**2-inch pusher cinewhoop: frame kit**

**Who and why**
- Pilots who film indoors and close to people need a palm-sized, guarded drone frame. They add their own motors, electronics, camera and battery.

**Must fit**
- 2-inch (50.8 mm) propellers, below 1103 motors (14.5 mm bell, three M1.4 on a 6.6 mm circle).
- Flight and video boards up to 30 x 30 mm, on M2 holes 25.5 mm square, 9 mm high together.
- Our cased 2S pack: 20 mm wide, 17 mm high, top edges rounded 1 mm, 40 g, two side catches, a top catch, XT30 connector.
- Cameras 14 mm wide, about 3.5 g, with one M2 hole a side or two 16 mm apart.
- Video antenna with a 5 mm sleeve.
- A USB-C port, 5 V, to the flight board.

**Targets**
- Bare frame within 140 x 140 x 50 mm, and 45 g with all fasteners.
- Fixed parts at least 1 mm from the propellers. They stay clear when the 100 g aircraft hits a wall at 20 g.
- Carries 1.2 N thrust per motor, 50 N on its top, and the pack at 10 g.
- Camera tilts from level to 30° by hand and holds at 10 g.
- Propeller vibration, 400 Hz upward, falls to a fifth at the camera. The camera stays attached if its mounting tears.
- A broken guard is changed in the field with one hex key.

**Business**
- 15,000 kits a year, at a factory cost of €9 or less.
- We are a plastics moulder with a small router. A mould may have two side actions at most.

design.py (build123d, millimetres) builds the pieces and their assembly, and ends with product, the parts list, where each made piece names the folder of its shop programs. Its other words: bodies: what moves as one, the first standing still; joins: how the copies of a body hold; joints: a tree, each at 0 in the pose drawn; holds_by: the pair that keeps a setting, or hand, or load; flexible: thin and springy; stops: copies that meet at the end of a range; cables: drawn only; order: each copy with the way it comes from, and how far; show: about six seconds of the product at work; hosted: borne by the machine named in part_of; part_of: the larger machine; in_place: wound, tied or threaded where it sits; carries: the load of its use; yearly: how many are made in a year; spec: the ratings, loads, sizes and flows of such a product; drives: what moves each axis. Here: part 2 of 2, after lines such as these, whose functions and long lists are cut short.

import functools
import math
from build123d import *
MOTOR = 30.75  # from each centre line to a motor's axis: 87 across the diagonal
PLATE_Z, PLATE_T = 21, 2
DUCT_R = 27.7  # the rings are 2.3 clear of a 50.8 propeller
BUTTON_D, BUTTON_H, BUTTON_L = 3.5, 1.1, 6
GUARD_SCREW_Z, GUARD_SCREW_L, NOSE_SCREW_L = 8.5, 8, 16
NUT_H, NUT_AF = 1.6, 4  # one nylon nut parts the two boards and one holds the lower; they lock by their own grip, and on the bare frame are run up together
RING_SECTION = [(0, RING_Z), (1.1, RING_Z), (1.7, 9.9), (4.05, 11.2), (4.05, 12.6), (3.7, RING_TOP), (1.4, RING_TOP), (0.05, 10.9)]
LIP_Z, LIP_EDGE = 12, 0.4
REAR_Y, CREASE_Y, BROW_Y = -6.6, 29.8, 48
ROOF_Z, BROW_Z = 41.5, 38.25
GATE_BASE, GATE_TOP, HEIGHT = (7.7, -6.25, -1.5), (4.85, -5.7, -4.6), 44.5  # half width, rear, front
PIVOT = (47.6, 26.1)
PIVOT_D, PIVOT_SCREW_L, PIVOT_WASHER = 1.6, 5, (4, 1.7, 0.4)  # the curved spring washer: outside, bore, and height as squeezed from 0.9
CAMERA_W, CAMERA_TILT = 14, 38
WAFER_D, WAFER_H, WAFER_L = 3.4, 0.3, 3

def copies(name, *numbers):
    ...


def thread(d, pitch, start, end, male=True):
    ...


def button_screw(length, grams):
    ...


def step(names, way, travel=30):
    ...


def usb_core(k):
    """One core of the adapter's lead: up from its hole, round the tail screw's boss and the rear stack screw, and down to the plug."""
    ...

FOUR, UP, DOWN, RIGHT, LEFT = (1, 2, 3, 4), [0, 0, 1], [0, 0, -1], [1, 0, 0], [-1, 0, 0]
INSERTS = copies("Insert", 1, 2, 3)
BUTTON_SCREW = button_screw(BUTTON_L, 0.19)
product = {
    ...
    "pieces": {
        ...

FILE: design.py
        "Stack nut": {"bought": "M2 nylon hexagon nut", "material": "PA6", "finish": "black plastic", "grams": 0.02, "threads": thread(2, 0.4, 0, NUT_H, male=False)},
        "Wing screw": BUTTON_SCREW,
        "Guard screw": button_screw(GUARD_SCREW_L, 0.22),
        "Nose screw": button_screw(NOSE_SCREW_L, 0.37),
        "Canopy screw": {**BUTTON_SCREW, "bought": "M2x6 button head thread-forming screw", "threads": thread(2, -0.4, 0, -BUTTON_L)},
        "Pivot screw": {"bought": "M1.6x5 socket cap screw with nylon locking patch", "material": "stainless steel", "finish": "stainless steel", "grams": 0.15, "threads": thread(PIVOT_D, 0.35, 0, -PIVOT_SCREW_L)},
        "Pivot spring washer": {"bought": "DIN 137 A curved spring washer M1.6", "material": "stainless spring steel 301", "finish": "stainless steel", "grams": 0.02},
        "Camera screw": {"bought": "M2x3 wafer head socket screw", "material": "stainless steel", "finish": "stainless steel", "grams": 0.1, "threads": thread(2, 0.4, 0, -WAFER_L), "hosted": True},  # threads into the pilot's camera; until then its narrow slot keeps it
    },
    "bodies": {
        "frame": ["Main plate-1"],  # takes the camera carrier too, which floats 0.7 each way on its dampers
        "cradle": ["Camera cradle-1", *copies("Pivot insert", 1, 2), *copies("Pivot screw", 1, 2), *copies("Pivot spring washer", 1, 2), *copies("Camera screw", *FOUR)],
    },
    "joins": [
        *[[insert, "Cage-1", "press"] for insert in INSERTS],  # melted in with a hot tip
        *[[insert, "Camera cradle-1", "press"] for insert in copies("Pivot insert", 1, 2)],  # melted in with a hot tip
        *[[captive, "Camera cradle-1", "press"] for captive in copies("Camera screw", *FOUR)],
        ["Press nut-1", "Main plate-1", "press"],
        *[[guide, "Main plate-1", "snap"] for guide in copies("Wire guide", *FOUR)],
        *[[pad, "Cage-1", "glue"] for pad in copies("Foot pad", *FOUR)],  # self-adhesive
        *[[damper, eye, "snap"] for damper in copies("Damper", *FOUR) for eye in ("Main plate-1", "Camera carrier-1")],  # the soft flanges are pulled through the eyes
        ["Battery pad-1", "Main plate-1", "glue"],  # self-adhesive
        ["USB socket-1", "USB adapter board-1", "solder"],
        ["USB lead plug-1", "Cage-1", "rests"],  # hangs on its lead until the pilot plugs it into the flight board
    ],
    # The spring washers keep each hub pressed on its lug with about 35 N: 35 mN m of friction, against 3 from the camera at ten times gravity.
    "joints": [{"name": "camera tilt", "type": "hinge", "on": "frame", "moves": "cradle", "at": [0, *PIVOT], "axis": RIGHT,
                "range": [-CAMERA_TILT, 0], "holds_by": ["Camera cradle-1", "Camera carrier-1"]}],
    "stops": [{"joint": "camera tilt", "at": end, "between": ["Camera cradle-1", "Camera carrier-1"]} for end in (-CAMERA_TILT, 0)],
    "drives": [],
    # The kit has one rail: 5 V, 0.5 A from the USB-C socket, through four 30 AWG cores (pins 1 to 4: 5 V, D-, D+, ground) and a keyed plug to the flight board.
    # The 2S rail (8.7 V, 15 A) belongs to the aircraft: its XT30 plug clips into the canopy, and its two leads drop through the plate's slot into the cage.
    # The motors' wires run in the guides and through the cage's windows; no lead crosses a duct in the open.
    "cables": [usb_core(k) for k in range(4)],
    "order": [
        {"put": ["Cage-1"]},
        step(INSERTS, UP),
        {"group": "adapter", "steps": [{"put": ["USB adapter board-1"]}, step(["USB socket-1"], UP)]},
        step(["@adapter"], UP),
        step(["USB lead plug-1"], UP),
        {"group": "camera mount", "steps": [
            {"put": ["Camera carrier-1"]},
            {"group": "cradle", "steps": [{"put": ["Camera cradle-1"]}, step(["Pivot insert-1"], RIGHT), step(["Pivot insert-2"], LEFT)]},
            step(["@cradle"], DOWN),
            step(["Pivot spring washer-1"], RIGHT), step(["Pivot screw-1"], RIGHT), step(copies("Camera screw", 1, 2), RIGHT),
            step(["Pivot spring washer-2"], LEFT), step(["Pivot screw-2"], LEFT), step(copies("Camera screw", 3, 4), LEFT)]},
        {"group": "deck", "steps": [
            {"put": ["Main plate-1"]},
            step(["Press nut-1"], UP),
            step(copies("Wire guide", *FOUR), DOWN),
            step(copies("Stack screw", *FOUR), UP), step(copies("Stud nut", *FOUR), DOWN),
            step(copies("Stack nut", *FOUR), DOWN), step(copies("Stack nut", 5, 6, 7, 8), DOWN),
            step(copies("Damper", *FOUR), UP),
            step(["@camera mount"], UP),
            {"put": copies("Damper tie", *FOUR), "in_place": "threaded"}]},
        step(["@deck"], UP),
        step(["Keel screw-1"], UP),
        step(["Battery pad-1"], UP),
        step(["Canopy-1"], UP),
        step(copies("Wing screw", 1, 2), UP),
        step(copies("Canopy screw", 1, 2), DOWN),
        step(["Propeller guard-1"], DOWN),
        step([*copies("Guard screw", 1, 2, 3), "Nose screw-1"], DOWN),
        step(copies("Foot pad", *FOUR), DOWN),
    ],
    "show": [{"move": {"camera tilt": camera_angle - CAMERA_TILT}, "seconds": 1.5} for camera_angle in (0, 25, 10, CAMERA_TILT)],
    "carries": [{"on": ["Battery pad-1"], "newtons": 4}],  # a 40 gram pack, pulling out of a dive at ten times gravity
    "spec": {"size": [125, 125, HEIGHT], "grams": 35, "volts": 5, "mates": [["Main plate-1", "holes 25.5"], ["Main plate-1", "PCD 6.6"]],
             "loads": [{"on": "Main plate-1", "newtons": 1.2, "way": UP, "at": [MOTOR, MOTOR, PLATE_Z]},  # full thrust of one 1103 motor on 2S
                       {"on": "Propeller guard-1", "newtons": 20, "way": [0, -1, 0], "at": [MOTOR, MOTOR + DUCT_R + RING_SECTION[4][0], LIP_Z]},  # the 100 gram aircraft meets a wall at twenty times gravity
                       {"on": "Canopy-1", "newtons": 50, "way": DOWN, "at": [0, CREASE_Y, ROOF_Z]}]},  # a fall on its back, or a thumb
}
